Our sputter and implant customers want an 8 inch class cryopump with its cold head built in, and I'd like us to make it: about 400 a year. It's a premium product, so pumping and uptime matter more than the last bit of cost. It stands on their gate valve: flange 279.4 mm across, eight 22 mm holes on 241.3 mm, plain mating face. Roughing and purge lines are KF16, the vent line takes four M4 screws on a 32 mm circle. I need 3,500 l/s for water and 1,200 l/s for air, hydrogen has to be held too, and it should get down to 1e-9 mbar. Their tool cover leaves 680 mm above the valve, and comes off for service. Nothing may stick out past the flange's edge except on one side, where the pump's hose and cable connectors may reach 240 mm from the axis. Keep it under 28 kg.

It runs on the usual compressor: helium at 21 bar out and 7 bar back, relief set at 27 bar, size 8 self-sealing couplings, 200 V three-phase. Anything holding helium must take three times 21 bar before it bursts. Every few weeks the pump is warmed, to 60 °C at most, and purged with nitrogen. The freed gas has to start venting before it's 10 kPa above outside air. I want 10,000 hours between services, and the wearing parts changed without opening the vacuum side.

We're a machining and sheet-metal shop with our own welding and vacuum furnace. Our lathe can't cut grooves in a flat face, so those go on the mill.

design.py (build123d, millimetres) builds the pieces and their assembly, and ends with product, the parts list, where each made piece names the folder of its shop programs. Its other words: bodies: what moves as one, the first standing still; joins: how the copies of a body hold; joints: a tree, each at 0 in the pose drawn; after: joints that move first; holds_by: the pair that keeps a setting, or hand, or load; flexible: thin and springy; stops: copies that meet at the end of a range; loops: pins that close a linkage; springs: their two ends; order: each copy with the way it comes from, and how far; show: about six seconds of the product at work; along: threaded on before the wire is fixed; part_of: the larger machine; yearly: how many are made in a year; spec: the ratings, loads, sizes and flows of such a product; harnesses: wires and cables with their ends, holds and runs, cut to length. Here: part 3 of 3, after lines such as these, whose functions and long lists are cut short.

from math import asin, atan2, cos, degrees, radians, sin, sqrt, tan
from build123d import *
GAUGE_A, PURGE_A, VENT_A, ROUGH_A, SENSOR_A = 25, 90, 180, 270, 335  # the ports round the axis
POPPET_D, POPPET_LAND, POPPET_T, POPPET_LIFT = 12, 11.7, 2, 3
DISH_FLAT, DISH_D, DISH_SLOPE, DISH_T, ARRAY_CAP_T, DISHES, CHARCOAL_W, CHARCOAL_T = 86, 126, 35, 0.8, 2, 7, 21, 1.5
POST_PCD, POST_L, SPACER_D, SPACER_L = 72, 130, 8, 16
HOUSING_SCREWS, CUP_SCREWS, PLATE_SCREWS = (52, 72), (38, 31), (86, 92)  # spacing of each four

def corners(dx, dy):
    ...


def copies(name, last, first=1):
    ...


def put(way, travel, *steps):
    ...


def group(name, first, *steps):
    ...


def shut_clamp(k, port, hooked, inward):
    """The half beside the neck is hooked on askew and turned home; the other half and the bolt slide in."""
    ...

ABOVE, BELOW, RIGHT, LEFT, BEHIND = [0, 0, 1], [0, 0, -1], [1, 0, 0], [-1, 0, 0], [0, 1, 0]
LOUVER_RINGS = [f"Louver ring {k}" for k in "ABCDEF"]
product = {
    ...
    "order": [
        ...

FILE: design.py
        group("displacers", "First displacer-1", *put(BELOW, 125, "Screen stack-1", "@plug"),
              *put(ABOVE, 30, "Displacer O-ring-1", "First seal-1", "Displacer cap-1", copies("Displacer screw", 3))),
        group("supply", "Supply block-1", *put(LEFT, 20, "Supply pipe-1", "Supply adapter-1")),
        group("drive", "Housing-1", *put(BELOW, 35, "Guide bush-1", "Rod O-ring-1", "Rod seal-1", "Seal gland-1", copies("Gland screw", 3)),
              *put(ABOVE, 160, "Yoke-1", "Cup O-ring-1", "@cup", copies("Cup screw", 4)),
              # the roller is led into the yoke through the open valve side
              *put(LEFT, 60, "Housing O-ring-2", "@motor"),
              *[{"put": [screw], "path": [[-28, 0, 0], [0, -y, z]]} for screw, (y, z) in zip(copies("Plate screw", 4), corners(*PLATE_SCREWS))],
              *put(RIGHT, 45, "@valve disc", "Housing O-ring-1", "@cover", copies("Cover screw", 4)),
              *put(BEHIND, 40, "Fitting O-ring-4", "@supply", copies("Block screw", 2), "Pipe saddle-1", copies("Saddle screw", 2)),
              *put(LEFT, 20, "Fitting O-ring-2", "Helium coupling-2"), *put(BELOW, 20, "@displacers"), *put(BEHIND, 60, "Cross pin-1")),
        *put(ABOVE, 360, "@drive", copies("Housing screw", 4)),
        # cold surfaces
        group("shield", "Shield-1", *put(BELOW, 290, "Shield base-1"), *put(BELOW, 45, copies("Shield lug", 4))),
        *put(BELOW, 300, "Shield foil-1", "@shield", copies("Disc spring", 6), copies("Panel screw", 6)),
        *[{"put": names, "path": [[0, 0, rise], [90, 0, 0]]}
          for names, rise in ((copies("Port O-ring", 2), 10), (["Gauge blank-1", "Sensor receptacle-1"], 10), (copies("Port screw", 8), 48))],
        # the charcoal is strewn on wet epoxy, and cured, before its plate is stacked
        group("array", "Array cap-1", *put(ABOVE, 15, copies("Array rod", 3)), *put(BELOW, 10, copies("Array nut", 3)),
              *[step for k in range(1, DISHES + 1)
                for step in put(ABOVE, POST_L, copies("Array spacer", 3 * k, 3 * k - 2), f"Array plate-{k}", f"Charcoal-{k}")],
              *put(ABOVE, 20, copies("Disc spring", 17, 15), copies("Array nut", 6, 4))),
        *put(BELOW, 260, "Array foil-1", "@array", copies("Disc spring", 10, 7), copies("Panel screw", 10, 7)),
        group("louver", "Louver hub-1", *put(ABOVE, 30, copies("Louver spoke", 4)), *put(BELOW, 20, *[f"{ring}-1" for ring in LOUVER_RINGS])),
        *put(BELOW, 50, copies("Louver foil", 4), "@louver", copies("Disc spring", 14, 11), copies("Panel screw", 14, 11), "Inlet O-ring-1"),
        # relief valve and port caps
        group("poppet", "Poppet-1", *put(BELOW, 35, "Poppet O-ring-1")),
        group("relief valve", "Relief body-1", *put(ABOVE, 40, "@poppet"), *put(BELOW, 30, "Relief O-ring-1", "Poppet spring-1"),
              *put(RIGHT, 10, "Poppet clip-1"), *put(BELOW, 20, "Relief filter-1")),
        {"put": ["@relief valve"], "path": [[0, 0, 66], [-120, 0, 0]]},
        *put(ABOVE, 15, ["Centring ring-1", "Centring seal-1"], ["Centring ring-2", "Centring seal-2"], copies("KF blank", 2)),
        *shut_clamp(1, ROUGH_A, 220, -90), *shut_clamp(2, PURGE_A, 140, 90),
    ],
    "show": [{"move": {"crank": 2160}, "seconds": 5, "steady": True},
             {"move": {"relief": POPPET_LIFT}, "seconds": 0.5}, {"move": {"relief": 0}, "seconds": 0.5}],
}
